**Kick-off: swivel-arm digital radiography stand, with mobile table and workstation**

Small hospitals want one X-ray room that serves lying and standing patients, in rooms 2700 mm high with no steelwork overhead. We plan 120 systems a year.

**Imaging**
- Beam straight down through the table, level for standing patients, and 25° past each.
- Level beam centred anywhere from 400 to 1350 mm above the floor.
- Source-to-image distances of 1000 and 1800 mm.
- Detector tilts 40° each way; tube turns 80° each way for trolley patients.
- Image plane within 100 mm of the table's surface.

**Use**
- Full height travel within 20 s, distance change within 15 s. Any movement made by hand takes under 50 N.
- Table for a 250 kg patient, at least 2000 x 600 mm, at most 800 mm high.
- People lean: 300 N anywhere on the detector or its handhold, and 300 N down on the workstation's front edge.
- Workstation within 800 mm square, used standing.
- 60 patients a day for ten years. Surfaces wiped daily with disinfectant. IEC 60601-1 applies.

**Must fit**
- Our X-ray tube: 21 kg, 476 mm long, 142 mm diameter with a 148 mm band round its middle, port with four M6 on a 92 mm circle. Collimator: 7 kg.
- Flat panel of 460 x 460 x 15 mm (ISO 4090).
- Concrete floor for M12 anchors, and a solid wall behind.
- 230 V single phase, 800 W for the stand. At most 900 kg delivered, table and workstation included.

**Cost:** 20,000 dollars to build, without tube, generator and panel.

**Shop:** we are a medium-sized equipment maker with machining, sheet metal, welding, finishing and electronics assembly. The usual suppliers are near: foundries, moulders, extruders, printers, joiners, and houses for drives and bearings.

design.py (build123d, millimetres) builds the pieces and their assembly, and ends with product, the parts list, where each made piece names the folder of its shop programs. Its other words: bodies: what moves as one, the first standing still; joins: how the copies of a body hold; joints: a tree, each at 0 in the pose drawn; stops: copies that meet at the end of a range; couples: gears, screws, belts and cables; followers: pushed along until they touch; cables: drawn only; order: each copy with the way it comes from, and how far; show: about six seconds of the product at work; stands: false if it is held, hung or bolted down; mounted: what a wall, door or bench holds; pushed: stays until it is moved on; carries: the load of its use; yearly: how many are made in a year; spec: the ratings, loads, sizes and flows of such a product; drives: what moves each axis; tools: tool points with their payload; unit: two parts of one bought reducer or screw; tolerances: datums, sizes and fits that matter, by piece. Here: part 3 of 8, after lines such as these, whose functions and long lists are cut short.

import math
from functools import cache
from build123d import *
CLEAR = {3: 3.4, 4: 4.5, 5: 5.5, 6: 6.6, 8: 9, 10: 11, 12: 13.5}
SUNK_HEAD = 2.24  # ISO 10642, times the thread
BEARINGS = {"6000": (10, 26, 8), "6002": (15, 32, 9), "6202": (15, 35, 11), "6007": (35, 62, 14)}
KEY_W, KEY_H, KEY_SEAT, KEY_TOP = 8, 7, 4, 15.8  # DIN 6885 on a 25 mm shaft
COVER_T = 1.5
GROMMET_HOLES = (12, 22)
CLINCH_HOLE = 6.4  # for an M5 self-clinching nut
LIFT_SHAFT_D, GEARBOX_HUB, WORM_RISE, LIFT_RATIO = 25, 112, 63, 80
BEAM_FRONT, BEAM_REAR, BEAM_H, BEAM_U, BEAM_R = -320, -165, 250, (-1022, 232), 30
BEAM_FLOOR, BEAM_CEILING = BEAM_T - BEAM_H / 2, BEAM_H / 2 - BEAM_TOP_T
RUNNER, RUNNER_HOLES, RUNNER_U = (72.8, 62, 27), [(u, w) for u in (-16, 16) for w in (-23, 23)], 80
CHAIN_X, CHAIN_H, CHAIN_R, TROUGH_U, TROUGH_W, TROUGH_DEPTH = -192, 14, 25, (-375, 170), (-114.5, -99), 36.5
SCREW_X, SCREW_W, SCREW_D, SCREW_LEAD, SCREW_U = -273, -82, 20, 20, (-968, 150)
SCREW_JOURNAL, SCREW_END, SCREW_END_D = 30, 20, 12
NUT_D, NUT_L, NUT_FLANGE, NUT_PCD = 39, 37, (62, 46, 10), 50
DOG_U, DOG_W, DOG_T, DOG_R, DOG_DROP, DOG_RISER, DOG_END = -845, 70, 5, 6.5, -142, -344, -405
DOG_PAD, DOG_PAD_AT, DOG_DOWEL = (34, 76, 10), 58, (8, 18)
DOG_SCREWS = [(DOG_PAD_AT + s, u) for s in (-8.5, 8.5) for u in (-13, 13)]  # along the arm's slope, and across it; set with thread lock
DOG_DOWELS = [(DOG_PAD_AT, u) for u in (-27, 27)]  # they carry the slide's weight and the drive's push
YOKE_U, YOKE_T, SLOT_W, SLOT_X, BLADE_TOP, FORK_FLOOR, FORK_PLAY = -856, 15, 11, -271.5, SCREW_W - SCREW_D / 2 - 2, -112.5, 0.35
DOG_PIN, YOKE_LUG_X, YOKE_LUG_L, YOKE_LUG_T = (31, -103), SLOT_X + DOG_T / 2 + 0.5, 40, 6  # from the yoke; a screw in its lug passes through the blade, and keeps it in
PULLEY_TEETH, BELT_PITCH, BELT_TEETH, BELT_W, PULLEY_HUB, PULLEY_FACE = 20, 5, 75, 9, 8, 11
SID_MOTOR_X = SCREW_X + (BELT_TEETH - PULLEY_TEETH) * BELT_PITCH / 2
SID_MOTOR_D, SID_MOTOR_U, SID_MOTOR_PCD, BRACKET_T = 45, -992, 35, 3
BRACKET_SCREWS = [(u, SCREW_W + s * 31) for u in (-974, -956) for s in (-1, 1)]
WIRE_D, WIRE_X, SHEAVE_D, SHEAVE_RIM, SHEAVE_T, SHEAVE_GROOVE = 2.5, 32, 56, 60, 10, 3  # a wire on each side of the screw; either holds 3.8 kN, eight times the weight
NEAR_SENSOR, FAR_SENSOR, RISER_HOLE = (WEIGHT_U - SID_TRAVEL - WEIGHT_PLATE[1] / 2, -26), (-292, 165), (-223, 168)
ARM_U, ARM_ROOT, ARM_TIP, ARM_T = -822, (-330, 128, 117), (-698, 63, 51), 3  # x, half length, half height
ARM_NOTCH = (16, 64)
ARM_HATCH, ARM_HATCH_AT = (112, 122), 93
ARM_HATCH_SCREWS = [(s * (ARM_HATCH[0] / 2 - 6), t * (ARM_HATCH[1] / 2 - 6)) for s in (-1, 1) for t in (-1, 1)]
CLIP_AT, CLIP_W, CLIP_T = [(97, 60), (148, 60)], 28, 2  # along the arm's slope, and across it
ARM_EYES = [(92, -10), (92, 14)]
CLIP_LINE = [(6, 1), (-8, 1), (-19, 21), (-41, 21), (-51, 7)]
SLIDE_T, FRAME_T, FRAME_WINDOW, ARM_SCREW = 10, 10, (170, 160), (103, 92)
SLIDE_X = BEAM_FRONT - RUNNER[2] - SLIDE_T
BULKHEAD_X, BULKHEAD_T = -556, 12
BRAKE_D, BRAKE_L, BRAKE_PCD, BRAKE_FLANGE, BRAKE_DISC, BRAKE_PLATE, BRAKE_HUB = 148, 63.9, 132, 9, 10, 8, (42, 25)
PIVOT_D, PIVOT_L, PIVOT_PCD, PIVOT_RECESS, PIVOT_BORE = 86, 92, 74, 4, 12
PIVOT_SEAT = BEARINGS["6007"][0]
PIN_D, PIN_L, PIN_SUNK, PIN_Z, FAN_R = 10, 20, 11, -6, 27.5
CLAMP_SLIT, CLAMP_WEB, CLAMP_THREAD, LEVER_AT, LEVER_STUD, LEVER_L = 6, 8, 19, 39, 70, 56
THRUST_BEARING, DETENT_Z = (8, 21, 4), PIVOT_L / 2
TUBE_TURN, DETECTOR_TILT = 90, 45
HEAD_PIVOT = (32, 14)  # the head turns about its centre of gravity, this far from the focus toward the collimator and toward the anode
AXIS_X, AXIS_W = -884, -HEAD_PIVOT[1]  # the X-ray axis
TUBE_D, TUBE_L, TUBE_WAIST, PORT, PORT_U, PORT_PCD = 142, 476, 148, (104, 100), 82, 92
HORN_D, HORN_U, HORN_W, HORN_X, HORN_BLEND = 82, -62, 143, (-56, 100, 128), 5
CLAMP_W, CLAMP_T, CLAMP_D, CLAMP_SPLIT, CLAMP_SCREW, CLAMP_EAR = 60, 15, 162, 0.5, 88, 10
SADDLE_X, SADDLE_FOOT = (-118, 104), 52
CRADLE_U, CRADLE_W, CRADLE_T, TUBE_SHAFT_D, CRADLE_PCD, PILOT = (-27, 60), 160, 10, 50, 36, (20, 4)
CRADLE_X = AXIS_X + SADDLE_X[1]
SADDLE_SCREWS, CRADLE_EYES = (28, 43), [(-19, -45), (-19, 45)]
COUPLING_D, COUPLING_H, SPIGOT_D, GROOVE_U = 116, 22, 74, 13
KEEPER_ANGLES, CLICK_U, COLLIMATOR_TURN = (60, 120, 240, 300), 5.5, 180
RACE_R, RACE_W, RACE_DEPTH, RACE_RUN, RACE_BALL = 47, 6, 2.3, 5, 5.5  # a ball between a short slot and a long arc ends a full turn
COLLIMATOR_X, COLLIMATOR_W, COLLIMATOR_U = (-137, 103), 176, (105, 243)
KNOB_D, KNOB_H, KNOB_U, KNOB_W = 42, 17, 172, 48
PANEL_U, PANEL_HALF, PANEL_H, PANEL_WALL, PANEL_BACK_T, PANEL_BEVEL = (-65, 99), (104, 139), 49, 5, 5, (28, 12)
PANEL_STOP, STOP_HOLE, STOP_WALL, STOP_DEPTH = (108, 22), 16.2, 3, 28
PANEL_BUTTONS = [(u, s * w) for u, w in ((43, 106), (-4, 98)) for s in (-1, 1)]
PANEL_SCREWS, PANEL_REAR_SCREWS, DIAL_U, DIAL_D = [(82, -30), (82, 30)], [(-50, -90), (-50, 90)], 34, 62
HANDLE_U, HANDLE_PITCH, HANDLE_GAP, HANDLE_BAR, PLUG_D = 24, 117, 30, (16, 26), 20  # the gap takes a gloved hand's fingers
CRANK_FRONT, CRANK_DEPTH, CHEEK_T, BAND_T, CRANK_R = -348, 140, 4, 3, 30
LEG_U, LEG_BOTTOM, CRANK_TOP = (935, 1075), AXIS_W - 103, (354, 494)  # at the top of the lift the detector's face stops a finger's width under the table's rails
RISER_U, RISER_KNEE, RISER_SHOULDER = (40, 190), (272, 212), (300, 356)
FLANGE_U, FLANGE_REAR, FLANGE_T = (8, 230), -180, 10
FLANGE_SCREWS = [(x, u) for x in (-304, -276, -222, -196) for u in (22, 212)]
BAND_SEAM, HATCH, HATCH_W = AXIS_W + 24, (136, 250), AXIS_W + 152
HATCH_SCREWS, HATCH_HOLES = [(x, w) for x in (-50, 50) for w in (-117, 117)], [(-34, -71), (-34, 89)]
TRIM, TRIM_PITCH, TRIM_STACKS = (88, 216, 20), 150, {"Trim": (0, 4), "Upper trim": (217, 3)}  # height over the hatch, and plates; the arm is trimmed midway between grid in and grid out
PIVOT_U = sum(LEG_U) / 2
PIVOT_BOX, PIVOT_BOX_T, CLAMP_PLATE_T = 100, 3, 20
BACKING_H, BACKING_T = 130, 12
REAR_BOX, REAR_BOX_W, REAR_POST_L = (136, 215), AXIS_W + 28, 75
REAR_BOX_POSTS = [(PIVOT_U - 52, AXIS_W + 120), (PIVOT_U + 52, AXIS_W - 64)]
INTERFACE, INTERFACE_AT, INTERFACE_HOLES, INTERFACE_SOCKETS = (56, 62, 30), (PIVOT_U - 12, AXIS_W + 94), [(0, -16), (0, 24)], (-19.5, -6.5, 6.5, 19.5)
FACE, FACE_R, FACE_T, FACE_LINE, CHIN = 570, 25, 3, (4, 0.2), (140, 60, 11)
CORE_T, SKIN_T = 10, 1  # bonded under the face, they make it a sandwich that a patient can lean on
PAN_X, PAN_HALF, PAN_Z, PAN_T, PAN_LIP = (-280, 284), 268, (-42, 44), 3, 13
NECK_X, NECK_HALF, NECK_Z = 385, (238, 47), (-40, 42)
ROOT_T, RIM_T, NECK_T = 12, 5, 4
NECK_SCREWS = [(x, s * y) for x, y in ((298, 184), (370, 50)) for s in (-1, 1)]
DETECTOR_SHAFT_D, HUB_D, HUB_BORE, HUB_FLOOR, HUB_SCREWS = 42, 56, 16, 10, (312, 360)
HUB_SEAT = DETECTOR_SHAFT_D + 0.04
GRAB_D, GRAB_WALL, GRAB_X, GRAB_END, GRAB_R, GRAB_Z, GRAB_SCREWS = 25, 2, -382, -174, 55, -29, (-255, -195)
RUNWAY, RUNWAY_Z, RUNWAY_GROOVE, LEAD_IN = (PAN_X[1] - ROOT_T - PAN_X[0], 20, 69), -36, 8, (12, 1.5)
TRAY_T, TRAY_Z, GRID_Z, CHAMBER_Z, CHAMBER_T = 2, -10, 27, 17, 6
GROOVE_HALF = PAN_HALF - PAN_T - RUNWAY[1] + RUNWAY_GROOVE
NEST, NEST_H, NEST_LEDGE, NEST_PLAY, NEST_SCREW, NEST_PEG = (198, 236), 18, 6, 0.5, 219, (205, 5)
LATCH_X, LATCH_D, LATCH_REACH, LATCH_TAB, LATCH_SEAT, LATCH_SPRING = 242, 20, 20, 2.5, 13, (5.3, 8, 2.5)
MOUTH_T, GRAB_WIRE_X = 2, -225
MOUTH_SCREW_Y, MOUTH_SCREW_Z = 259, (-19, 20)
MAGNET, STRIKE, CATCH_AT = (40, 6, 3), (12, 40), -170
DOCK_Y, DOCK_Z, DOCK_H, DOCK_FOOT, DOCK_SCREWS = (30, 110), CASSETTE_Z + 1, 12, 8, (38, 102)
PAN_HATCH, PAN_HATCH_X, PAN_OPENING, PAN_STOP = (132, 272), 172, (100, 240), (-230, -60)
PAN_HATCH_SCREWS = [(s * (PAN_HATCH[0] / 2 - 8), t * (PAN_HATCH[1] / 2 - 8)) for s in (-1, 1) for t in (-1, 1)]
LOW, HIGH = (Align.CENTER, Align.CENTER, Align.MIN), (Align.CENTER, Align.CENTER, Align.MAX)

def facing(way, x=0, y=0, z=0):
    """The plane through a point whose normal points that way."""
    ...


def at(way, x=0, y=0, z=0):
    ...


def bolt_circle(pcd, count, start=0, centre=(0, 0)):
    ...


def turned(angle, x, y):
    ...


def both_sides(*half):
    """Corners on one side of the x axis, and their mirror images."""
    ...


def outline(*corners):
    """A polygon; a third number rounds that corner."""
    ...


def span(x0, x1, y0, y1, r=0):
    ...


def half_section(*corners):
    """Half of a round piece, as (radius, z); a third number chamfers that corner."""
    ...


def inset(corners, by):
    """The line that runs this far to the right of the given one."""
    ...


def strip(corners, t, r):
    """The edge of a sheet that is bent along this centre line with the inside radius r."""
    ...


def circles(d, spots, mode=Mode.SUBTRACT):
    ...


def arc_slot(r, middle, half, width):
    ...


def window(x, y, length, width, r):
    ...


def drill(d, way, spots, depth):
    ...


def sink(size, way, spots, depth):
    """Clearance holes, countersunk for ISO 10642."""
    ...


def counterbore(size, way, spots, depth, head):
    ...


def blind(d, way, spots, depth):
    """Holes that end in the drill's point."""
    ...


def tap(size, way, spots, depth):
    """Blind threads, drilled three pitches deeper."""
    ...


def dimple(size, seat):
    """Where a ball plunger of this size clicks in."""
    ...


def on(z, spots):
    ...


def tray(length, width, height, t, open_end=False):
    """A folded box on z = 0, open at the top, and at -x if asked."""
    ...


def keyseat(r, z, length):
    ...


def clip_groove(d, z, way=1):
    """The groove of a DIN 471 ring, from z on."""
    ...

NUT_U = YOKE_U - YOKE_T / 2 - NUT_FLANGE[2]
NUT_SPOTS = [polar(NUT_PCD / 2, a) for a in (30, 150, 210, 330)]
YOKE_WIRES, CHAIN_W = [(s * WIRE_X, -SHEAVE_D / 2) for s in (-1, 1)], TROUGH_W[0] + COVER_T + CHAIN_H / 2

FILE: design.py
def make_yoke():
    """About the screw. The two wires pull level with the dog, so that the nut isn't tilted; the dog's blade lies in its notch and keeps it from turning. Its arm drives the energy chain."""
    side, low, notch, play = WIRE_X + 5, BEAM_FLOOR + 3 - SCREW_W, FORK_FLOOR + 1 - SCREW_W, DOG_T / 2 + 0.3
    dog, tip, chain = SLOT_X - SCREW_X, CHAIN_X + 10 - SCREW_X, CHAIN_W + 2 * CHAIN_R - CHAIN_H / 2 - SCREW_W
    with BuildPart() as yoke:
        with BuildSketch():
            add(outline((-side, low + 3, 2), (-27, low + 3), (-22, low), (dog - play, low), (dog - play, notch), (dog + play, notch), (dog + play, low), (22, low), (27, low + 3), (side, low + 3, 2),
                        (side, 2, 4), (tip, 2, 2), (tip, chain, 2), (tip - 22, chain), (44, 12), (30, 12), (19, 24), (-19, 24), (-30, 12), (-side, -20)))
            Circle(NUT_D / 2 + 0.2, mode=Mode.SUBTRACT)
            circles(5, NUT_SPOTS)
            circles(WIRE_D + 0.5, YOKE_WIRES)
        extrude(amount=YOKE_T)
    return yoke.part


def make_yoke_lug():
    """It lies beside the dog's blade, and is welded to the yoke from its other side."""
    low, under, past = BEAM_FLOOR + 3, SCREW_W - NUT_D / 2 - 1, NUT_U - YOKE_U + NUT_L + 1
    with BuildPart() as lug:
        with BuildSketch():
            add(outline((YOKE_T / 2, low), (YOKE_LUG_L, low, 4), (YOKE_LUG_L, BLADE_TOP, 4), (past, BLADE_TOP, 2), (past, under, 1), (YOKE_T / 2, under)))
            circles(6, [DOG_PIN])
        extrude(amount=YOKE_LUG_T)
    return lug.part


PULLEY_R = PULLEY_TEETH * BELT_PITCH / (2 * math.pi) - 0.57


def pulley(bore):
    with BuildPart() as wheel:
        Cylinder(12, PULLEY_HUB, align=LOW)
        with BuildSketch(Plane.XY.offset(PULLEY_HUB)):
            Circle(PULLEY_R)
            with PolarLocations(PULLEY_R - 0.6, PULLEY_TEETH, 9):
                Circle(1.55, mode=Mode.SUBTRACT)
        extrude(amount=PULLEY_FACE)
        with Locations((0, 0, PULLEY_HUB), (0, 0, PULLEY_HUB + PULLEY_FACE)):
            Cylinder(PULLEY_R + 3, 1)
        drill(bore, "+Z", [(0, 0, 30)], 30)
        drill(4, "+X", [(12, 0, PULLEY_HUB / 2)], 12)
    return wheel.part


def make_spindle_pulley():
    return pulley(SCREW_END_D)


def make_motor_pulley():
    return pulley(10)


def make_belt():
    with BuildPart() as belt:
        with BuildSketch():
            SlotCenterToCenter(SID_MOTOR_X - SCREW_X, 2 * PULLEY_R + 3.4)
            SlotCenterToCenter(SID_MOTOR_X - SCREW_X, 2 * PULLEY_R, mode=Mode.SUBTRACT)
        extrude(amount=BELT_W / 2, both=True)
    return belt.part


MOTOR_SPOTS = bolt_circle(SID_MOTOR_PCD, 4, 45)


def make_motor_bracket():
    """Its slots let the motor move out and tighten the belt."""
    u = SID_MOTOR_U - BRACKET_T
    line = inset([(BEAM_REAR, u + 50), (BEAM_REAR, u), (SID_MOTOR_X + 23, u)], -BRACKET_T / 2)
    with BuildPart() as bracket:
        extrude(Plane.XY.offset(SCREW_W - 38) * strip(line, BRACKET_T, BRACKET_T), 76, dir=(0, 0, 1))
        drill(CLEAR[5], "+X", [(BEAM_REAR + BRACKET_T, a, w) for a, w in BRACKET_SCREWS], BRACKET_T)
        with BuildSketch(facing("-Y", SID_MOTOR_X, u, SCREW_W)):
            SlotCenterToCenter(1.5, 24.5)
            with Locations(*MOTOR_SPOTS):
                SlotCenterToCenter(1.5, CLEAR[4])
        extrude(amount=-BRACKET_T, mode=Mode.SUBTRACT)
    return bracket.part


def make_sid_motor():
    """Gearbox, motor, brake and encoder; z = 0 is its face, and the shaft points to +z."""
    r = SID_MOTOR_D / 2
    with BuildPart() as motor:
        revolve(half_section((5.05, 2), (12, 2), (12, 0), (r, 0, 1), (r, -44), (r - 0.5, -44), (r - 0.5, -118), (r - 2, -118), (r - 2, -140), (16, -140), (16, -152, 1), (0, -152), (0, -20.05), (8.05, -20.05), (8.05, -11.95), (5.05, -11.95)), Axis.Z)
        drill(4, "+Z", on(0, MOTOR_SPOTS), 8)
    return motor.part


def make_sid_motor_shaft():
    with BuildPart() as shaft:
        revolve(half_section((0, -20), (8, -20), (8, -12), (5, -12), (5, 25, 0.5), (0, 25)), Axis.Z)
        extrude(Plane.XY.offset(25) * span(4, 5, -5, 5), -21, mode=Mode.SUBTRACT)  # flat for the set screw
    return shaft.part


def make_dog():
    """Dowelled and screwed under the tube arm. Its blade rises through the beam's slot: a fork takes the yoke, and two horns stand behind the ends of the ball nut."""
    under = lambda x: -arm_half(x, 2, -DOG_T / 2)
    line = [(DOG_END, under(DOG_END)), (DOG_RISER, under(DOG_RISER)), (DOG_RISER, DOG_DROP), (SLOT_X, DOG_DROP), (SLOT_X, BLADE_TOP)]
    near, far, fork = NUT_U - YOKE_U - 2 * FORK_PLAY, NUT_U - YOKE_U + NUT_L + 2 * FORK_PLAY, YOKE_T / 2 + FORK_PLAY
    flange, body = SCREW_W - NUT_FLANGE[1] / 2 - 0.5, SCREW_W - NUT_D / 2 - 0.5
    with BuildPart() as dog:
        extrude(facing("-Y") * strip(line, DOG_T, DOG_R), DOG_W / 2, both=True)
        with BuildSketch(facing("+X", SLOT_X, YOKE_U - DOG_U)):
            add(outline((near, BLADE_TOP), (near, flange), (-fork, flange), (-fork, FORK_FLOOR), (fork, FORK_FLOOR), (fork, body), (far, body), (far, BLADE_TOP)))
            circles(7.5, [DOG_PIN], Mode.ADD)
        extrude(amount=DOG_T, both=True, mode=Mode.SUBTRACT)
        with Locations(*[ARM_SIDES["bottom"] * Pos(*p, DOG_T) for p in DOG_SCREWS]):
            CounterSinkHole(CLEAR[6] / 2, SUNK_HEAD * 3, DOG_T, 90)
        with Locations(*[ARM_SIDES["bottom"] * Pos(*p) for p in DOG_DOWELS]):
            Cylinder(DOG_DOWEL[0] / 2, 2 * DOG_T + 1, mode=Mode.SUBTRACT)
    return dog.part


# ---------------------------------------------------------------- tube arm; index 1 is its length along the beam, 2 its height

ARM_L = ARM_ROOT[0] - ARM_TIP[0]
ARM_SLOPE = {k: math.atan2(ARM_ROOT[k] - ARM_TIP[k], ARM_L) for k in (1, 2)}
ARM_SIDES = {side: Rot(roll, 0, 0) * Plane((ARM_ROOT[0], 0, ARM_ROOT[k]), x_dir=(-math.cos(ARM_SLOPE[k]), 0, -math.sin(ARM_SLOPE[k])), z_dir=(-math.sin(ARM_SLOPE[k]), 0, math.cos(ARM_SLOPE[k]))).location
             for side, roll, k in (("top", 0, 2), ("near", 90, 1), ("bottom", 180, 2), ("far", 270, 1))}
ARM_SPOTS = [(u * ARM_SCREW[0], w * ARM_SCREW[1]) for u in (-1, 1) for w in (-1, 1)]
RUNNER_SPOTS = [(u + s * RUNNER_U, w) for u, w in RUNNER_HOLES for s in (-1, 1)]
PIVOT_SPOTS = bolt_circle(PIVOT_PCD, 4, 45)
BRAKE_SPOTS = bolt_circle(BRAKE_PCD, 3)
ARM_CABLE_W = -62


def arm_half(x, k, depth=0):
    """Half the arm's size at x, this deep under its skin."""
    return ARM_ROOT[k] - (ARM_ROOT[0] - x) * math.tan(ARM_SLOPE[k]) - depth / math.cos(ARM_SLOPE[k])


def arm_inside(x, play=0.02):
    u, w = (arm_half(x, k, ARM_T + play) for k in (1, 2))
    return span(-u, u, -w, w, 3)


def arm_plate(k, depth):
    across = 3 - k
    return outline(*both_sides((0, arm_half(ARM_ROOT[0], across, depth)), (ARM_L / math.cos(ARM_SLOPE[k]), arm_half(ARM_TIP[0], across, depth))))

def make_arm_side():
    with BuildPart() as plate:
        with BuildSketch():
            add(arm_plate(1, 0))
            window(0, 0, 2 * ARM_NOTCH[0], ARM_NOTCH[1], 1)
            circles(CLEAR[4], CLIP_AT)
        extrude(amount=-ARM_T)
    return plate.part


def make_arm_top():
    with BuildPart() as plate:
        with BuildSketch():
            add(arm_plate(2, ARM_T + 0.02))
            window(ARM_HATCH_AT, 0, ARM_HATCH[0] - 22, ARM_HATCH[1] - 22, 12)  # to reach the plugs and the brake
            circles(3, [(ARM_HATCH_AT + s, u) for s, u in ARM_HATCH_SCREWS])
        extrude(amount=-ARM_T)
    return plate.part


def make_arm_hatch():
    with BuildPart() as hatch:
        with BuildSketch():
            RectangleRounded(*ARM_HATCH, 6)
            circles(CLEAR[3], ARM_HATCH_SCREWS)
        extrude(amount=COVER_T)
    return hatch.part


def make_dog_pad():
    with BuildPart() as pad:
        with BuildSketch():
            RectangleRounded(*DOG_PAD[:2], 4)
            with Locations((-DOG_PAD_AT, 0)):
                circles(6, DOG_SCREWS)
                circles(DOG_DOWEL[0], DOG_DOWELS)
        extrude(amount=-DOG_PAD[2])
    return pad.part


def make_arm_bottom():
    with BuildPart() as plate:
        extrude(arm_plate(2, ARM_T + 0.02), ARM_T, dir=(0, 0, -1))
        for d, spots in ((CLEAR[6], DOG_SCREWS), (DOG_DOWEL[0], DOG_DOWELS)):
            drill(d, "+Z", [(s, u + DOG_U - ARM_U, 0) for s, u in spots], ARM_T)
        drill(3.5, "+Z", on(0, ARM_EYES), ARM_T)  # for a cable tie
        extrude(span(-5, 13, DOG_U - ARM_U - 7, DOG_U - ARM_U + 7, 2), -ARM_T, mode=Mode.SUBTRACT)  # the cable comes in behind the dog
    return plate.part


def make_arm_frame():
    with BuildPart() as frame:
        with BuildSketch():
            add(arm_inside(SLIDE_X - FRAME_T))
            window(0, 0, *FRAME_WINDOW, 30)
            circles(8, ARM_SPOTS)
        extrude(amount=FRAME_T)
    return frame.part


def make_slide_plate():
    with BuildPart() as plate:
        with BuildSketch():
            add(arm_inside(SLIDE_X, 1))
            window(DOG_U - ARM_U, ARM_CABLE_W, 30, 44, 12)
            circles(CLEAR[8], ARM_SPOTS)
        extrude(amount=SLIDE_T)
        sink(6, "-Z", on(0, RUNNER_SPOTS), SLIDE_T)
    return plate.part


def fan(reach):
    """The window in which a pivot's stop pin swings this far each way."""
    edge = [turned(reach, x, PIN_D / 2) for x in (0, 3 * FAN_R)]
    with BuildSketch() as opening:
        Circle(FAN_R)
        add(outline(*both_sides((-PIN_D / 2, 0.5), *edge, (3 * FAN_R, 3 * FAN_R))), mode=Mode.INTERSECT)
        Circle(PIVOT_SEAT / 2 + 1.5)
    return opening.sketch


def make_bulkhead():
    with BuildPart() as plate:
        with BuildSketch():
            add(arm_inside(BULKHEAD_X))
            add(fan(TUBE_TURN), mode=Mode.SUBTRACT)
            circles(6, BRAKE_SPOTS)
        extrude(amount=BULKHEAD_T)
        sink(6, "+Z", on(BULKHEAD_T, PIVOT_SPOTS), BULKHEAD_T)
    return plate.part


def make_cable_clip():
    with BuildPart() as clip:
        extrude(facing("-Y") * strip(CLIP_LINE, CLIP_T, CLIP_T), CLIP_W / 2, both=True)
        drill(CLEAR[4], "+Z", [(0, 0, CLIP_T)], CLIP_T)
    return clip.part


# ---------------------------------------------------------------- pivots; z = 0 is the cartridge's rear face

PIVOT_BEARINGS = (PIVOT_RECESS, PIVOT_L - BEARINGS["6007"][2])
TUBE_SHAFT_END, DETECTOR_SHAFT_END = BULKHEAD_X - CRADLE_X - CRADLE_T, CRANK_FRONT - AXIS_X - PAN_X[1] - HUB_FLOOR
BRAKE_KEY_Z, BRAKE_KEY_L = -BULKHEAD_T - BRAKE_FLANGE - BRAKE_HUB[1] / 2, 22
CRADLE_SPOTS = bolt_circle(CRADLE_PCD, 4, 45)


def make_pivot_cartridge():
    _, od, width = BEARINGS["6007"]
    r, seat, land, rear, front = PIVOT_D / 2, od / 2, od / 2 - 4, PIVOT_BEARINGS[0] + width, PIVOT_BEARINGS[1]
    with BuildPart() as cartridge:
        revolve(half_section((seat, 0, 0.5), (r, 0, 1), (r, PIVOT_L, 1), (seat, PIVOT_L, 0.5), (seat, front), (land, front), (land, rear), (seat, rear)), Axis.Z)
        for way, z in (("-Z", 0), ("+Z", PIVOT_L)):
            tap(6, way, on(z, PIVOT_SPOTS), 16)
        drill(16, "+X", [(r, 0, DETENT_Z)], r)  # for the ball plunger
    return cartridge.part


def pivot_seat():
    """What both shafts have between the stop pin and the collar."""
    clip_groove(PIVOT_SEAT, PIVOT_RECESS, -1)
    drill(PIN_D, "+X", [(PIVOT_SEAT / 2, 0, PIN_Z)], PIVOT_SEAT / 2)
    blind(3.5, "+X", [(PIVOT_SEAT / 2, 0, DETENT_Z)], 5)
    dimple(16, at("+X", PIVOT_SEAT / 2, 0, DETENT_Z))  # it clicks in square to the arm


def make_tube_shaft():
    r, seat, tail, bore, end = TUBE_SHAFT_D / 2, PIVOT_SEAT / 2, LIFT_SHAFT_D / 2, PIVOT_BORE / 2, TUBE_SHAFT_END
    step, last = -BULKHEAD_T - 2, BRAKE_KEY_Z - 18
    with BuildPart() as shaft:
        revolve(half_section((bore, last), (tail, last, 1), (tail, step), (seat, step, 1), (seat, PIVOT_L), (seat + 4, PIVOT_L), (seat + 4, PIVOT_L + 2), (r, PIVOT_L + 2, 0.5), (r, end, 0.5),
                             (PILOT[0] / 2, end), (PILOT[0] / 2, end + PILOT[1], 0.5), (bore, end + PILOT[1])), Axis.Z)
        pivot_seat()
        keyseat(tail, BRAKE_KEY_Z, BRAKE_KEY_L)
        tap(6, "+Z", on(end, CRADLE_SPOTS), 17)
    return shaft.part


def make_detector_shaft():
    r, seat, bore, end = DETECTOR_SHAFT_D / 2, PIVOT_SEAT / 2, PIVOT_BORE / 2, DETECTOR_SHAFT_END
    with BuildPart() as shaft:
        revolve(half_section((bore, -CHEEK_T - BACKING_T), (seat, -CHEEK_T - BACKING_T, 1), (seat, PIVOT_L), (r, PIVOT_L), (r, end, 1), (bore, end)), Axis.Z)
        pivot_seat()
        drill(8, "-X", [(-r, 0, CRANK_FRONT - AXIS_X - x) for x in HUB_SCREWS], r)
    return shaft.part


def make_brake_body():
    plate = BRAKE_FLANGE + BRAKE_DISC
    with BuildPart() as body:
        Cylinder(BRAKE_D / 2, BRAKE_FLANGE, align=LOW)
        revolve(half_section((0, plate), (BRAKE_D / 2 - 0.5, plate), (BRAKE_D / 2 - 0.5, plate + BRAKE_PLATE), (BRAKE_D / 2, plate + BRAKE_PLATE), (BRAKE_D / 2, BRAKE_L, 1.5), (0, BRAKE_L)), Axis.Z)
        with Locations(*BRAKE_SPOTS):
            Cylinder(5.5, plate, align=LOW)
        drill(BRAKE_HUB[0] + 1, "+Z", [(0, 0, BRAKE_L)], BRAKE_L)
        drill(6.4, "+Z", on(BRAKE_L, BRAKE_SPOTS), BRAKE_L)
    return body.part


def make_brake_rotor():
    with BuildPart() as rotor:
        with Locations((0, 0, BRAKE_FLANGE)):
            Cylinder(BRAKE_PCD / 2 - 6.5, BRAKE_DISC, align=LOW)
            Cylinder(BRAKE_HUB[0] / 2, BRAKE_HUB[1], align=LOW)
        drill(LIFT_SHAFT_D, "+Z", [(0, 0, BRAKE_L)], BRAKE_L)
        Box(KEY_TOP, KEY_W, BRAKE_L, align=(Align.MIN, Align.CENTER, Align.MIN), mode=Mode.SUBTRACT)
    return rotor.part


# ---------------------------------------------------------------- tube, collimator and control panel, from the focus

SADDLE_SPOTS = [(u, s * CLAMP_W) for u in SADDLE_SCREWS for s in (-1, 1)]
PORT_SPOTS, PORT_D = bolt_circle(PORT_PCD, 4, 45), 44


def make_cradle():
    with BuildPart() as plate:
        with BuildSketch():
            add(span(*CRADLE_U, -CRADLE_W / 2, CRADLE_W / 2, 6))
            circles(PILOT[0] + 0.2, [HEAD_PIVOT])
            circles(CLEAR[6], SADDLE_SPOTS)
            circles(4.5, CRADLE_EYES)  # for cable ties
        extrude(amount=CRADLE_T)
        sink(6, "-Z", on(0, bolt_circle(CRADLE_PCD, 4, 45, HEAD_PIVOT)), CRADLE_T)
    return plate.part


def clamp_half(plan):
    with BuildSketch() as shape:
        Circle(CLAMP_D / 2)
        add(plan)
        add(span(-CLAMP_D, CLAMP_D, CLAMP_SPLIT, CLAMP_D), mode=Mode.INTERSECT)
        Circle(TUBE_WAIST / 2, mode=Mode.SUBTRACT)
    return shape.sketch


def make_saddle():
    (front, rear), mid = SADDLE_X, CLAMP_T / 2
    with BuildPart() as saddle:
        extrude(clamp_half(outline((front, SADDLE_SCREWS[0] - 9, 3), (-CLAMP_SCREW - 9, 0), (CLAMP_SCREW + 9, 0), (rear, SADDLE_SCREWS[0] - 12, 3), (rear, SADDLE_FOOT, 3), (front, SADDLE_FOOT, 3))), CLAMP_T)
        tap(6, "-Y", [(s * CLAMP_SCREW, CLAMP_SPLIT, mid) for s in (-1, 1)], 15)
        for way, x in (("-X", front), ("+X", rear)):
            tap(6, way, [(x, u, mid) for u in SADDLE_SCREWS], 12)
    return saddle.part


def make_clamp_cap():
    ear = CLAMP_SCREW + 9
    with BuildPart() as cap:
        extrude(clamp_half(outline((-ear, 0), (ear, 0), (ear, CLAMP_EAR, 3), (-ear, CLAMP_EAR, 3))), CLAMP_T)
        drill(CLEAR[6], "+Y", [(s * CLAMP_SCREW, CLAMP_EAR, CLAMP_T / 2) for s in (-1, 1)], CLAMP_EAR)
    return cap.part


def make_tube_housing():
    """Lead-lined and filled with oil. The port is tapped 4 x M6 on a 92 circle; the horns hold IEC 60526 sockets."""
    r, waist, z, band = TUBE_D / 2, TUBE_WAIST / 2, TUBE_L / 2, CLAMP_W + CLAMP_T
    horns = [at("+X", 0, HORN_U, s * HORN_W) for s in (-1, 1)]
    start, ring, end = HORN_X
    with BuildPart() as horn:
        revolve(Plane.XZ * outline((0, start), (HORN_D / 2, start, 8), (HORN_D / 2, ring, 1), (HORN_D / 2 - 2, ring), (HORN_D / 2 - 2, end, 5), (0, end)), Axis.Z)
    with BuildPart() as housing:
        revolve(Plane.XZ * outline((0, -z), (r, -z, 6), (r, -band - 3), (waist, -band), (waist, band), (r, band + 3), (r, z, 6), (0, z)), Axis.Z)
        with Locations(*horns):
            add(horn.part)
        fillet(housing.edges(Select.NEW).filter_by(GeomType.BSPLINE), HORN_BLEND)
        extrude(facing("+Y", y=PORT_U) * span(-PORT[0] / 2, PORT[0] / 2, -PORT[1] / 2, PORT[1] / 2, 10), -40)
        revolve(half_section((0, 10 - z), (r - 8, 10 - z), (r - 8, z - 10), (0, z - 10)), Axis.Z, mode=Mode.SUBTRACT)
        Cylinder(6, TUBE_L - 10, mode=Mode.SUBTRACT)  # seats of the insert's stems
        drill(44, "+X", [(end, HORN_U, s * HORN_W) for s in (-1, 1)], 95)
        drill(PORT_D, "+Y", [(0, PORT_U, 0)], PORT_U)
        drill(6, "+Y", [(x, PORT_U, w) for x, w in PORT_SPOTS], 12)
    return housing.part


def make_tube_window():
    with BuildPart() as pane:
        Cylinder(PORT_D / 2 - 0.02, 2, align=HIGH)
    return pane.part


def make_tube_insert():
    """The evacuated glass envelope, from the rotor's neck to the cathode's stem."""
    with BuildPart() as glass:
        revolve(Plane.XZ * outline((0, -172), (26, -172), (26, -62, 12), (54, -40, 20), (54, 62, 20), (24, 88, 10), (24, 140, 6), (0, 140)), Axis.Z)
        revolve(Plane.XZ * outline((0, -169), (23, -169), (23, -60.5, 15), (51, -38.5, 17), (51, 60.5, 17), (21, 86.5, 13), (21, 137, 3), (0, 137)), Axis.Z, mode=Mode.SUBTRACT)
        Cylinder(6, TUBE_L, mode=Mode.SUBTRACT)
    return glass.part


def make_tube_anode():
    with BuildPart() as anode:
        revolve(half_section((0, 5 - TUBE_L / 2), (6, 5 - TUBE_L / 2), (6, -169), (12, -169), (12, -160), (21, -160), (21, -66), (5, -56), (5, -14), (45, -10), (45, -2), (26, 2), (0, 2)), Axis.Z)
    return anode.part


def make_tube_cathode():
    with BuildPart() as cathode:
        revolve(half_section((0, 40), (42, 40), (42, 43), (9, 43), (9, 137), (6, 137), (6, TUBE_L / 2 - 5), (0, TUBE_L / 2 - 5)), Axis.Z)
        with Locations((0, 33, 14)):
            Cylinder(9, 26, align=LOW)  # focusing cup
    return cathode.part


def make_tube_stator():
    with BuildPart() as stator:
        revolve(half_section((28, -160), (48, -160, 6), (48, -138), (TUBE_D / 2 - 8, -138), (TUBE_D / 2 - 8, -96), (48, -96), (48, -74, 6), (28, -74)), Axis.Z)
    return stator.part


RACE_PLAY = (RACE_W - math.sqrt(RACE_BALL ** 2 - (COLLIMATOR_U[0] - PORT_U - COUPLING_H) ** 2)) / 2  # the ball runs this far past the middle of a rounded end
RACE_X, RACE_ARC = -math.sqrt(RACE_R ** 2 - RACE_RUN ** 2), COLLIMATOR_TURN - math.degrees(math.asin(RACE_RUN / RACE_R) + (RACE_PLAY - 0.1) / RACE_R)


def make_coupling_ring():
    with BuildPart() as ring:
        revolve(half_section((SPIGOT_D / 2 + 0.05, 0, 0.5), (COUPLING_D / 2, 0, 0.5), (COUPLING_D / 2, COUPLING_H, 0.5), (SPIGOT_D / 2 + 0.05, COUPLING_H, 1)), Axis.Z)
        counterbore(6, "+Z", on(COUPLING_H, PORT_SPOTS), COUPLING_H, 7)
        with Locations(*[Rot(0, 0, a) * at("+X", COUPLING_D / 2, 0, GROOVE_U) for a in KEEPER_ANGLES]):
            Cylinder(3, 25, align=HIGH, mode=Mode.SUBTRACT)
        drill(8, "+X", [(COUPLING_D / 2, 0, CLICK_U)], 25)  # for the ball plunger
        with BuildSketch(facing("+Z", RACE_X, 0, COUPLING_H)):
            SlotCenterToCenter(2 * (RACE_RUN - RACE_PLAY), RACE_W, rotation=90)
        extrude(amount=-RACE_DEPTH, mode=Mode.SUBTRACT)
    return ring.part


BLADE_U = KNOB_U + 30


def make_collimator():
    """z runs along the X-rays."""
    (front, rear), half, (near, far), r = COLLIMATOR_X, COLLIMATOR_W / 2, COLLIMATOR_U, SPIGOT_D / 2
    groove = PORT_U + GROOVE_U
    with BuildPart() as case:
        extrude(Plane.XY.offset(near) * span(front, rear, -half, half, 4), far - near)
        revolve(half_section((0, PORT_U + 1), (r, PORT_U + 1, 1), (r, groove - 3.05), (r - 3, groove - 3.05), (r - 3, groove + 3.05), (r, groove + 3.05), (r, near), (0, near)), Axis.Z)
        extrude(Plane.XY.offset(near + 4) * span(front + 4, rear - 4, 4 - half, half - 4), far - near - 8, mode=Mode.SUBTRACT)
        with BuildSketch(Plane.XY.offset(BLADE_U)):  # the blades lie on both sides of this wall
            add(span(front + 4, rear - 4, 4 - half, half - 4))
            Rectangle(120, 120, mode=Mode.SUBTRACT)
        extrude(amount=3)
        drill(40, "-Z", [(0, 0, PORT_U)], 30)
        extrude(Plane.XY.offset(near) * arc_slot(RACE_R, 180, RACE_ARC, RACE_W), RACE_DEPTH, mode=Mode.SUBTRACT)
        for angle in range(0, 360, 90):
            dimple(8, Rot(0, 0, angle) * at("+X", r, 0, PORT_U + CLICK_U))
        extrude(Plane.XY.offset(far) * span(-70, 70, -70, 70, 4), -4, mode=Mode.SUBTRACT)
        drill(6, "-X", [(front, s * KNOB_W, KNOB_U) for s in (-1, 1)], 4)
        with BuildSketch(facing("+X", rear, 0, KNOB_U)):  # the lamp's vents
            with GridLocations(1, 12, 1, 5):
                SlotOverall(90, 4)
        extrude(amount=-4, mode=Mode.SUBTRACT)
    return case.part


def make_collimator_window():
    with BuildPart() as pane:
        extrude(span(-70, 70, -70, 70, 4), 2)
    return pane.part


def make_collimator_blade():
    with BuildPart() as blade:
        extrude(span(-COLLIMATOR_W / 2 + 4, COLLIMATOR_W / 2 - 4, 22, 70), 3)
    return blade.part


def make_collimator_mirror():
    with BuildPart() as mirror_:
        Box(70, COLLIMATOR_W - 8, 1)
    return mirror_.part


def make_collimator_lamp():
    with BuildPart() as lamp:
        revolve(Plane.XZ * outline((0, 0), (10, 0), (10, 24), (5.5, 24), (5.5, 58, 5), (0, 58)), Axis.Z)
    return lamp.part


def make_collimator_knob():
    with BuildPart() as knob:
        revolve(half_section((0, -12), (3, -12), (3, 0), (KNOB_D / 2, 0), (KNOB_D / 2, KNOB_H, 1.5), (0, KNOB_H)), Axis.Z)
        extrude(outline((KNOB_D / 2 - 2, -2), (KNOB_D / 2 + 8, 0), (KNOB_D / 2 - 2, 2)), KNOB_H - 4)  # pointer
    return knob.part


PANEL_SLANT = math.degrees(math.atan2(PANEL_HALF[1] - PANEL_HALF[0], PANEL_U[1] - PANEL_U[0]))
HANDLE_SEATS = [Pos(HANDLE_U, s * (PANEL_HALF[0] + (HANDLE_U - PANEL_U[0]) * math.tan(math.radians(PANEL_SLANT))), PANEL_H / 2) * Rot(0, 0, s * PANEL_SLANT) * at("+Y" if s > 0 else "-Y") for s in (-1, 1)]
HANDLE_SPOTS = [seat * Pos(s * HANDLE_PITCH / 2, 0) for seat in HANDLE_SEATS for s in (-1, 1)]
PLUG_Z, PANEL_SEAT, PANEL_CABLE = 19, 40, (78, -88)


def panel_plan(depth):
    slant = depth / math.cos(math.radians(PANEL_SLANT))
    shift = depth * math.tan(math.radians(PANEL_SLANT))
    return outline(*both_sides((PANEL_U[0] + depth, PANEL_HALF[0] - slant + shift, 10 - depth), (PANEL_U[1] - depth, PANEL_HALF[1] - slant - shift, 10 - depth)))


def panel_body(depth):
    u, z = PANEL_U[0], PANEL_H - depth
    with BuildPart() as body:
        extrude(panel_plan(depth), z, dir=(0, 0, 1))
        extrude(facing("-Y") * outline((u, z - PANEL_BEVEL[1]), (u + PANEL_BEVEL[0], z), (u, z)), 200, both=True, mode=Mode.SUBTRACT)
    return body.part


def make_panel_shell():
    with BuildPart() as shell:
        add(panel_body(0))
        fillet(shell.faces().sort_by(Axis.Z)[-1].edges(), 2)
        add(panel_body(PANEL_WALL), mode=Mode.SUBTRACT)
        with Locations(*PANEL_SCREWS):
            Cylinder(8, PANEL_H - 1, align=LOW)
        with Locations(*PANEL_REAR_SCREWS):
            Cylinder(6, PANEL_H - 8, align=LOW)
        drill(CLEAR[5], "+Z", on(PANEL_H, PANEL_SCREWS), PANEL_H)
        drill(10, "+Z", on(PANEL_H, PANEL_SCREWS), PANEL_H - PANEL_SEAT)
        drill(3.2, "-Z", on(0, PANEL_REAR_SCREWS), 18)
        drill(19.3, "+Z", on(PANEL_H, PANEL_BUTTONS), PANEL_WALL)
        drill(DIAL_D + 0.4, "+Z", [(DIAL_U, 0, PANEL_H)], 1.5)
        drill(PLUG_D - 2, "-X", [(PANEL_U[0], 0, PLUG_Z)], PANEL_WALL)
        drill(STOP_HOLE, "+X", [(PANEL_U[1], *PANEL_STOP)], PANEL_WALL)
        drill(24, "-X", [(PANEL_U[1] - PANEL_WALL, *PANEL_STOP)], PANEL_WALL - STOP_WALL)
        with Locations(*HANDLE_SPOTS):
            Cylinder(CLEAR[6] / 2, PANEL_WALL, align=HIGH, mode=Mode.SUBTRACT)
    return shell.part


def make_panel_back():
    with BuildPart() as plate:
        with BuildSketch():
            add(panel_plan(0))
            circles(CLEAR[6], SADDLE_SPOTS)
            circles(5, PANEL_SCREWS)
            circles(CLEAR[4], PANEL_REAR_SCREWS)
            circles(GROMMET_HOLES[1], [PANEL_CABLE])
        extrude(amount=-PANEL_BACK_T)
    return plate.part


def bow(pitch, rise, d, r, width=0):
    """A bow handle on z = 0, tapped in both feet. With a width, its bar is oval."""
    with BuildPart() as handle:
        with BuildLine(Plane.XZ):
            FilletPolyline((-pitch / 2, 0), (-pitch / 2, rise), (pitch / 2, rise), (pitch / 2, 0), radius=r)
        with BuildSketch(Pos(-pitch / 2, 0)):
            if width:
                SlotOverall(width, d, rotation=90)
            else:
                Circle(d / 2)
        sweep()
        drill(6 if d > 12 else 5, "-Z", [(s * pitch / 2, 0, 0) for s in (-1, 1)], 12)
    return handle.part


def make_loop_handle():
    t, width = HANDLE_BAR
    return bow(HANDLE_PITCH, HANDLE_GAP + t / 2, t, 18, width)


def make_angle_dial():
    """A pendulum in a round case, with a tick each 30 degrees."""
    with BuildPart() as dial:
        revolve(half_section((0, 0), (DIAL_D / 2, 0), (DIAL_D / 2, 11, 1), (DIAL_D / 2 - 3, 11), (DIAL_D / 2 - 3, 10), (3, 10), (3, 12), (0, 12)), Axis.Z)
        with Locations((0, 0, 10)), PolarLocations(DIAL_D / 2 - 9, 12):
            Box(7, 1.2, 1, mode=Mode.SUBTRACT)
        with Locations((0, 0, 10)):
            Box(1.5, 17, 1, align=(Align.CENTER, Align.MIN, Align.MIN))
    return dial.part


def make_panel_button():
    with BuildPart() as button:
        revolve(Plane.XZ * outline((0, -28), (8.5, -28), (8.5, -16), (9.5, -16), (9.5, 0), (11, 0), (11, 2), (8.5, 2), (8.5, 5, 2), (0, 5)), Axis.Z)
    return button.part


def make_hole_plug():
    r, barb = PLUG_D / 2 - 1.1, -PANEL_WALL - 0.1
    with BuildPart() as plug:
        revolve(half_section((0, 0), (r - 1, 0), (r - 1, barb - 3), (r - 0.3, barb - 3), (r + 0.6, barb), (r, barb), (r, 0), (r + 2, 0), (r + 2, 1.2, 0.5), (0, 1.2)), Axis.Z)
        with PolarLocations(r, 4):
            Box(4, 3, 10, align=HIGH, mode=Mode.SUBTRACT)
    return plug.part


# ---------------------------------------------------------------- cranked bracket

FLANGE_TOP = BEAM_H / 2 + FLANGE_T
CRANK_MID, BAND_W = CRANK_FRONT + CRANK_DEPTH / 2, CRANK_DEPTH - 2 * CHEEK_T
OUTER_LINE = [(RISER_U[0], FLANGE_TOP), (RISER_U[0], RISER_KNEE[0]), (RISER_SHOULDER[0], CRANK_TOP[1]), (LEG_U[1], CRANK_TOP[1]), (LEG_U[1], BAND_SEAM)]
FOOT_LINE = [(LEG_U[1], BAND_SEAM - 0.5), (LEG_U[1], LEG_BOTTOM), (LEG_U[0], LEG_BOTTOM), (LEG_U[0], BAND_SEAM - 0.5)]
INNER_LINE = [(LEG_U[0], BAND_SEAM), (LEG_U[0], CRANK_TOP[0]), (RISER_SHOULDER[1], CRANK_TOP[0]), (RISER_U[1], RISER_KNEE[1]), (RISER_U[1], FLANGE_TOP)]
TRIM_SPOTS = [(0, s * TRIM_PITCH / 2) for s in (-1, 1)]


def cheek():
    bends = [(*c, CRANK_R) for line in (OUTER_LINE, FOOT_LINE, INNER_LINE) for c in line[1:-1]]
    return outline(INNER_LINE[-1], *bends[::-1], OUTER_LINE[0])


def pivot_plate(plan, t):
    with BuildPart() as plate:
        with BuildSketch():
            add(plan)
            add(Pos(PIVOT_U, AXIS_W) * fan(DETECTOR_TILT), mode=Mode.SUBTRACT)
            circles(CLEAR[6], [(PIVOT_U + u, AXIS_W + w) for u, w in PIVOT_SPOTS])
        extrude(amount=t)
    return plate.part


def make_front_cheek():
    return pivot_plate(cheek(), CHEEK_T)


def make_pivot_backing():
    """Carries the detector's moment from the pivot to the bracket's bands."""
    return pivot_plate(span(LEG_U[0] + BAND_T, LEG_U[1] - BAND_T, AXIS_W - BACKING_H / 2, AXIS_W + BACKING_H / 2, 4), BACKING_T)


def make_rear_cheek():
    with BuildPart() as plate:
        with BuildSketch():
            add(cheek())
            window(PIVOT_U, AXIS_W, 76, 90, 10)
            circles(4, REAR_BOX_POSTS)
            circles(4, [(INTERFACE_AT[0] + u, INTERFACE_AT[1] + w) for u, w in INTERFACE_HOLES])
        extrude(amount=CHEEK_T)
    return plate.part


def band(line, r):
    with BuildPart() as sheet:
        extrude(facing("+X", -BAND_W / 2) * strip(inset(line, BAND_T / 2), BAND_T, r), BAND_W, dir=(1, 0, 0))
    return sheet.part


def make_outer_band():
    with BuildPart() as sheet:
        add(band(OUTER_LINE, CRANK_R - BAND_T))
        drill(CLEAR[8], "+Y", [(x, LEG_U[1], HATCH_W + rise + w) for rise, _ in TRIM_STACKS.values() for x, w in TRIM_SPOTS], BAND_T)
    return sheet.part


def make_foot_band():
    return band(FOOT_LINE, CRANK_R - BAND_T)


def make_inner_band():
    with BuildPart() as sheet:
        add(band(INNER_LINE, CRANK_R))
        extrude(facing("-Y", 0, LEG_U[0], HATCH_W) * span(-TRIM[0] / 2 - 4, TRIM[0] / 2 + 4, -TRIM[1] / 2 - 4, TRIM[1] / 2 + 4, 5), -BAND_T, mode=Mode.SUBTRACT)
        drill(3, "-Y", [(x, LEG_U[0], HATCH_W + w) for x, w in HATCH_SCREWS], BAND_T)
    return sheet.part


def make_bracket_flange():
    with BuildPart() as flange:
        with BuildSketch():
            add(span(CRANK_FRONT, FLANGE_REAR, *FLANGE_U, 6))
            add(span(BEAM_FRONT + 10, CRANK_MID + BAND_W / 2 - 3, RISER_U[0] + 6, RISER_U[1] - 6, 8), mode=Mode.SUBTRACT)
            circles(GROMMET_HOLES[1] + 6, [RISER_HOLE])
            circles(CLEAR[6], FLANGE_SCREWS)
        extrude(amount=FLANGE_T)
    return flange.part


def make_hatch():
    with BuildPart() as hatch:
        with BuildSketch():
            RectangleRounded(*HATCH, 2)
            circles(CLEAR[3], HATCH_SCREWS)
            circles(12, HATCH_HOLES)
        extrude(amount=COVER_T)
    return hatch.part


def make_trim_weight():
    with BuildPart() as plate:
        with BuildSketch():
            RectangleRounded(*TRIM[:2], 6)
            circles(CLEAR[8], TRIM_SPOTS)
        extrude(amount=TRIM[2])
    return plate.part


def make_pivot_box():
    with BuildPart() as box:
        with BuildSketch():
            RectangleRounded(PIVOT_BOX, PIVOT_BOX, 2 * PIVOT_BOX_T)
            RectangleRounded(PIVOT_BOX - 2 * PIVOT_BOX_T, PIVOT_BOX - 2 * PIVOT_BOX_T, PIVOT_BOX_T, mode=Mode.SUBTRACT)
        extrude(amount=PIVOT_L - 0.5)
    return box.part


CLAMP_BORE, CLAMP_SPOTS, SLIT_END = DETECTOR_SHAFT_D + 0.05, PIVOT_SPOTS[:2], CLAMP_WEB + (CLAMP_SLIT - PIVOT_BOX) / 2


def clamp_blank(bore):
    with BuildPart() as blank:
        with BuildSketch():
            RectangleRounded(PIVOT_BOX, PIVOT_BOX, 2 * PIVOT_BOX_T)
            Circle(bore / 2, mode=Mode.SUBTRACT)
            SlotCenterPoint((PIVOT_BOX / 2, 0), (SLIT_END, 0), CLAMP_SLIT, mode=Mode.SUBTRACT)
        extrude(amount=CLAMP_PLATE_T)
    return blank.part


def make_clamp_plate():
    """One jaw is screwed to the cartridge; the lever, on a needle bearing, draws the other onto the shaft. The seat is left dry."""
    with BuildPart() as plate:
        add(clamp_blank(CLAMP_BORE))
        counterbore(6, "+Z", on(CLAMP_PLATE_T, CLAMP_SPOTS), CLAMP_PLATE_T, 7)
        drill(CLEAR[8], "-Y", [(LEVER_AT, -PIVOT_BOX / 2, CLAMP_PLATE_T / 2)], PIVOT_BOX / 2)
        tap(8, "-Y", [(LEVER_AT, CLAMP_SLIT / 2, CLAMP_PLATE_T / 2)], CLAMP_THREAD)
    return plate.part


def make_tilt_lever():
    with BuildPart() as lever:
        revolve(half_section((0, -LEVER_STUD), (4, -LEVER_STUD, 0.6), (4, 0), (6.5, 0), (6.5, 6), (10, 6), (10, 29, 1.5), (0, 29)), Axis.Z)
        extrude(facing("-Y") * outline((0, 19), (LEVER_L, 22, 2), (LEVER_L, 29, 2), (0, 29)), 6, both=True)
    return lever.part


def make_rear_box():
    """Built lying on its back."""
    with BuildPart() as box:
        add(tray(*REAR_BOX, REAR_POST_L + COVER_T, COVER_T))
        drill(CLEAR[4], "-Z", [(u - PIVOT_U, REAR_BOX_W - w, 0) for u, w in REAR_BOX_POSTS], COVER_T)
    return box.part


def make_detector_interface():
    with BuildPart() as unit:
        Box(*INTERFACE, align=LOW)
        drill(CLEAR[4], "+Z", on(INTERFACE[2], INTERFACE_HOLES), INTERFACE[2])
        with Locations(*[(x, -INTERFACE[1] / 2, INTERFACE[2] / 2) for x in INTERFACE_SOCKETS]):
            Box(10, 16, 12, mode=Mode.SUBTRACT)  # keyed sockets
    return unit.part


# ---------------------------------------------------------------- detector

PAN_IN, PAN_FLOOR, NECK_FLOOR, NECK_TOP = PAN_HALF - PAN_T, PAN_Z[0] + PAN_T, NECK_Z[0] + NECK_T, NECK_Z[1] - COVER_T - NECK_T
GRAB_Y = PAN_HALF + GRAB_D / 2
NECK_LINE = both_sides((PAN_X[1], NECK_HALF[0]), (NECK_X, NECK_HALF[1]))
NEST_SPOTS, PEG_SPOTS = [[turned(90 * k, a, a) for k in range(4)] for a in (NEST_SCREW, NEST_PEG[0])]
LATCH_SPOTS = [(-LATCH_X, 0), (LATCH_X, 0)]
TRAY_FRONT, TRAY_BACK, BOW_Z = PAN_X[0] - MOUTH_T, PAN_X[1] - ROOT_T, TRAY_Z + 22
RUNWAY_TURN = 2 * TRAY_BACK - RUNWAY[0]  # the two runways are alike, turned end for end
RUNWAY_SCREWS = tuple(RUNWAY_TURN - x for x in GRAB_SCREWS)
PAN_MID = RUNWAY_TURN / 2
MOUTH_SCREWS, HOME_X = [(s * MOUTH_SCREW_Y, z) for s in (-1, 1) for z in MOUTH_SCREW_Z], TRAY_BACK - MAGNET[2]


def make_detector_face():
    half, (mouth, root, depth) = FACE / 2, CHIN
    with BuildPart() as face:
        extrude(outline((-half, -half, FACE_R), (half, -half, FACE_R), (half, half, FACE_R), (mouth / 2, half, 40), (root / 2, half - depth, 40), (-root / 2, half - depth, 40), (-mouth / 2, half, 40), (-half, half, FACE_R)), FACE_T)
        with Locations((0, 0, FACE_T)):
            Box(FACE_LINE[0], FACE + 2, 2 * FACE_LINE[1], mode=Mode.SUBTRACT)  # the line by which the patient is centred
    return face.part

def face_layer(t):
    with BuildPart() as layer:
        extrude(span(PAN_X[0] + 0.5, TRAY_BACK - 0.5, 0.5 - PAN_IN, PAN_IN - 0.5, 6), t)
    return layer.part


def make_face_core():
    """Rigid PMI foam of 70 kg/m3, which X-rays hardly see."""
    return face_layer(CORE_T)


def make_face_skin():
    """The sandwich's inner skin; it bears on both runways."""
    return face_layer(SKIN_T)


def make_detector_pan():
    y, (low, high) = PAN_HALF - PAN_T / 2, (PAN_Z[0] + PAN_T / 2, PAN_Z[1] - PAN_T / 2)
    half = [(PAN_HALF + PAN_LIP, high), (y, high), (y, low)]
    with BuildPart() as pan:
        extrude(facing("+X", PAN_X[0]) * strip([*half, *[(-a, b) for a, b in half[::-1]]], PAN_T, PAN_T), PAN_X[1] - PAN_X[0], dir=(1, 0, 0))
        for way, side in (("-Y", -1), ("+Y", 1)):
            drill(CLEAR[6], way, [(x, side * PAN_HALF, GRAB_Z) for x in GRAB_SCREWS + RUNWAY_SCREWS + (GRAB_WIRE_X,)], PAN_T)
        with BuildSketch(Plane.XY.offset(PAN_Z[0])):
            with Locations((PAN_HATCH_X, 0)):
                RectangleRounded(*PAN_OPENING, 12)
                circles(CLINCH_HOLE, PAN_HATCH_SCREWS, Mode.ADD)
            circles(STOP_HOLE, [PAN_STOP], Mode.ADD)
        extrude(amount=PAN_T, mode=Mode.SUBTRACT)
        with BuildSketch(Plane.XY.offset(PAN_Z[1])):  # the lips are cut back under the face's corners and its chin notch
            edge, root = FACE / 2, FACE / 2 - CHIN[2]
            for x, s, mouth, floor in [(0, 1, *CHIN[:2]), *[(x, s, 40, 2) for x in PAN_X for s in (-1, 1)]]:
                add(outline(*[(x + a / 2, s * b) for a, b in ((-floor, root), (floor, root), (mouth, edge), (-mouth, edge))][::s]))
        extrude(amount=-PAN_T, mode=Mode.SUBTRACT)
    return pan.part


def make_pan_hatch():
    """Over the dock and the plugs."""
    with BuildPart() as hatch:
        with BuildSketch():
            RectangleRounded(*PAN_HATCH, 8)
            circles(CLEAR[5], PAN_HATCH_SCREWS)
        extrude(amount=COVER_T)
    return hatch.part


def make_root_wall():
    with BuildPart() as wall:
        with BuildSketch():
            add(outline((-PAN_IN, PAN_FLOOR, PAN_T + 0.5), (PAN_IN, PAN_FLOOR, PAN_T + 0.5), (PAN_IN, PAN_Z[1]), (-PAN_IN, PAN_Z[1])))
            circles(HUB_BORE, [(0, 0)])
            circles(4, [(y, DOCK_Z + DOCK_H / 2) for y in DOCK_SCREWS])
        extrude(amount=ROOT_T)
    return wall.part


def make_mouth_plate():
    """It comes off to let the ion chamber out. One slot passes the tray on its slides; the other leads the grid into the runways, and refuses it upside down."""
    edge, inner, play = GROOVE_HALF, PAN_IN - RUNWAY[1] - 1, 0.5
    tray_slot = [(edge - 2, TRAY_Z - 4), (edge - 2, CHAMBER_Z)]
    grid_slot = [(inner, GRID_Z - COVER_T - 0.75), (inner, GRID_Z - play), (edge, GRID_Z - play), (edge, GRID_Z + TRAY_T + play)]
    with BuildPart() as plate:
        with BuildSketch():
            add(span(-PAN_HALF, PAN_HALF, *PAN_Z, 4))
            for half in (tray_slot, grid_slot):
                add(outline(*half, *[(-y, z) for y, z in half[::-1]]), mode=Mode.SUBTRACT)
            circles(CLEAR[4], MOUTH_SCREWS)
        extrude(amount=MOUTH_T)
    return plate.part


def make_neck_rim():
    (x, y), slant = NECK_LINE[0], math.atan2(NECK_HALF[0] - NECK_HALF[1], NECK_X - PAN_X[1])
    back = RIM_T * math.sin(slant)  # its square ends meet the root wall with their inner edge, and the weld fills the vee
    line = inset(both_sides((x + back, y - back * math.tan(slant)), NECK_LINE[1]), RIM_T / 2)
    with BuildPart() as rim:
        extrude(Plane.XY.offset(NECK_FLOOR) * strip(line, RIM_T, RIM_T), NECK_TOP - NECK_FLOOR, dir=(0, 0, 1))
        drill(DETECTOR_SHAFT_D + 1, "+X", [(NECK_X, 0, 0)], RIM_T)
    return rim.part


def neck_sheet(t, *holes):
    with BuildPart() as plate:
        with BuildSketch():
            add(outline(*[(*c, 2 * RIM_T) if c[0] == NECK_X else c for c in NECK_LINE]))
            for d, spots in holes:
                circles(d, spots)
        extrude(amount=t)
    return plate.part


def make_neck_plate():
    return neck_sheet(NECK_T)


def make_neck_web():
    """Welded all round, it closes root wall, rim and neck plate to a box."""
    return neck_sheet(NECK_T, (4, NECK_SCREWS), (22, [(x, 0) for x in HUB_SCREWS]))


def make_neck_cover():
    """Over the web's seams and the hub's screws."""
    return neck_sheet(COVER_T, (CLEAR[4], NECK_SCREWS))


def detector_hub_blank(stock):
    length, r, seat = NECK_X - RIM_T - PAN_X[1], HUB_D / 2, HUB_SEAT / 2 - stock
    with BuildPart() as hub:
        revolve(half_section((HUB_BORE / 2, 0), (r, 0), (r, length), (seat, length, 1 + stock), (seat, HUB_FLOOR), (HUB_BORE / 2, HUB_FLOOR)), Axis.Z)
        sink(8, "+Y", [(0, r, x - PAN_X[1]) for x in HUB_SCREWS], r)
    return hub.part


def make_detector_hub():
    """The shaft's seat is bored after welding, through the neck's rim."""
    return detector_hub_blank(0)
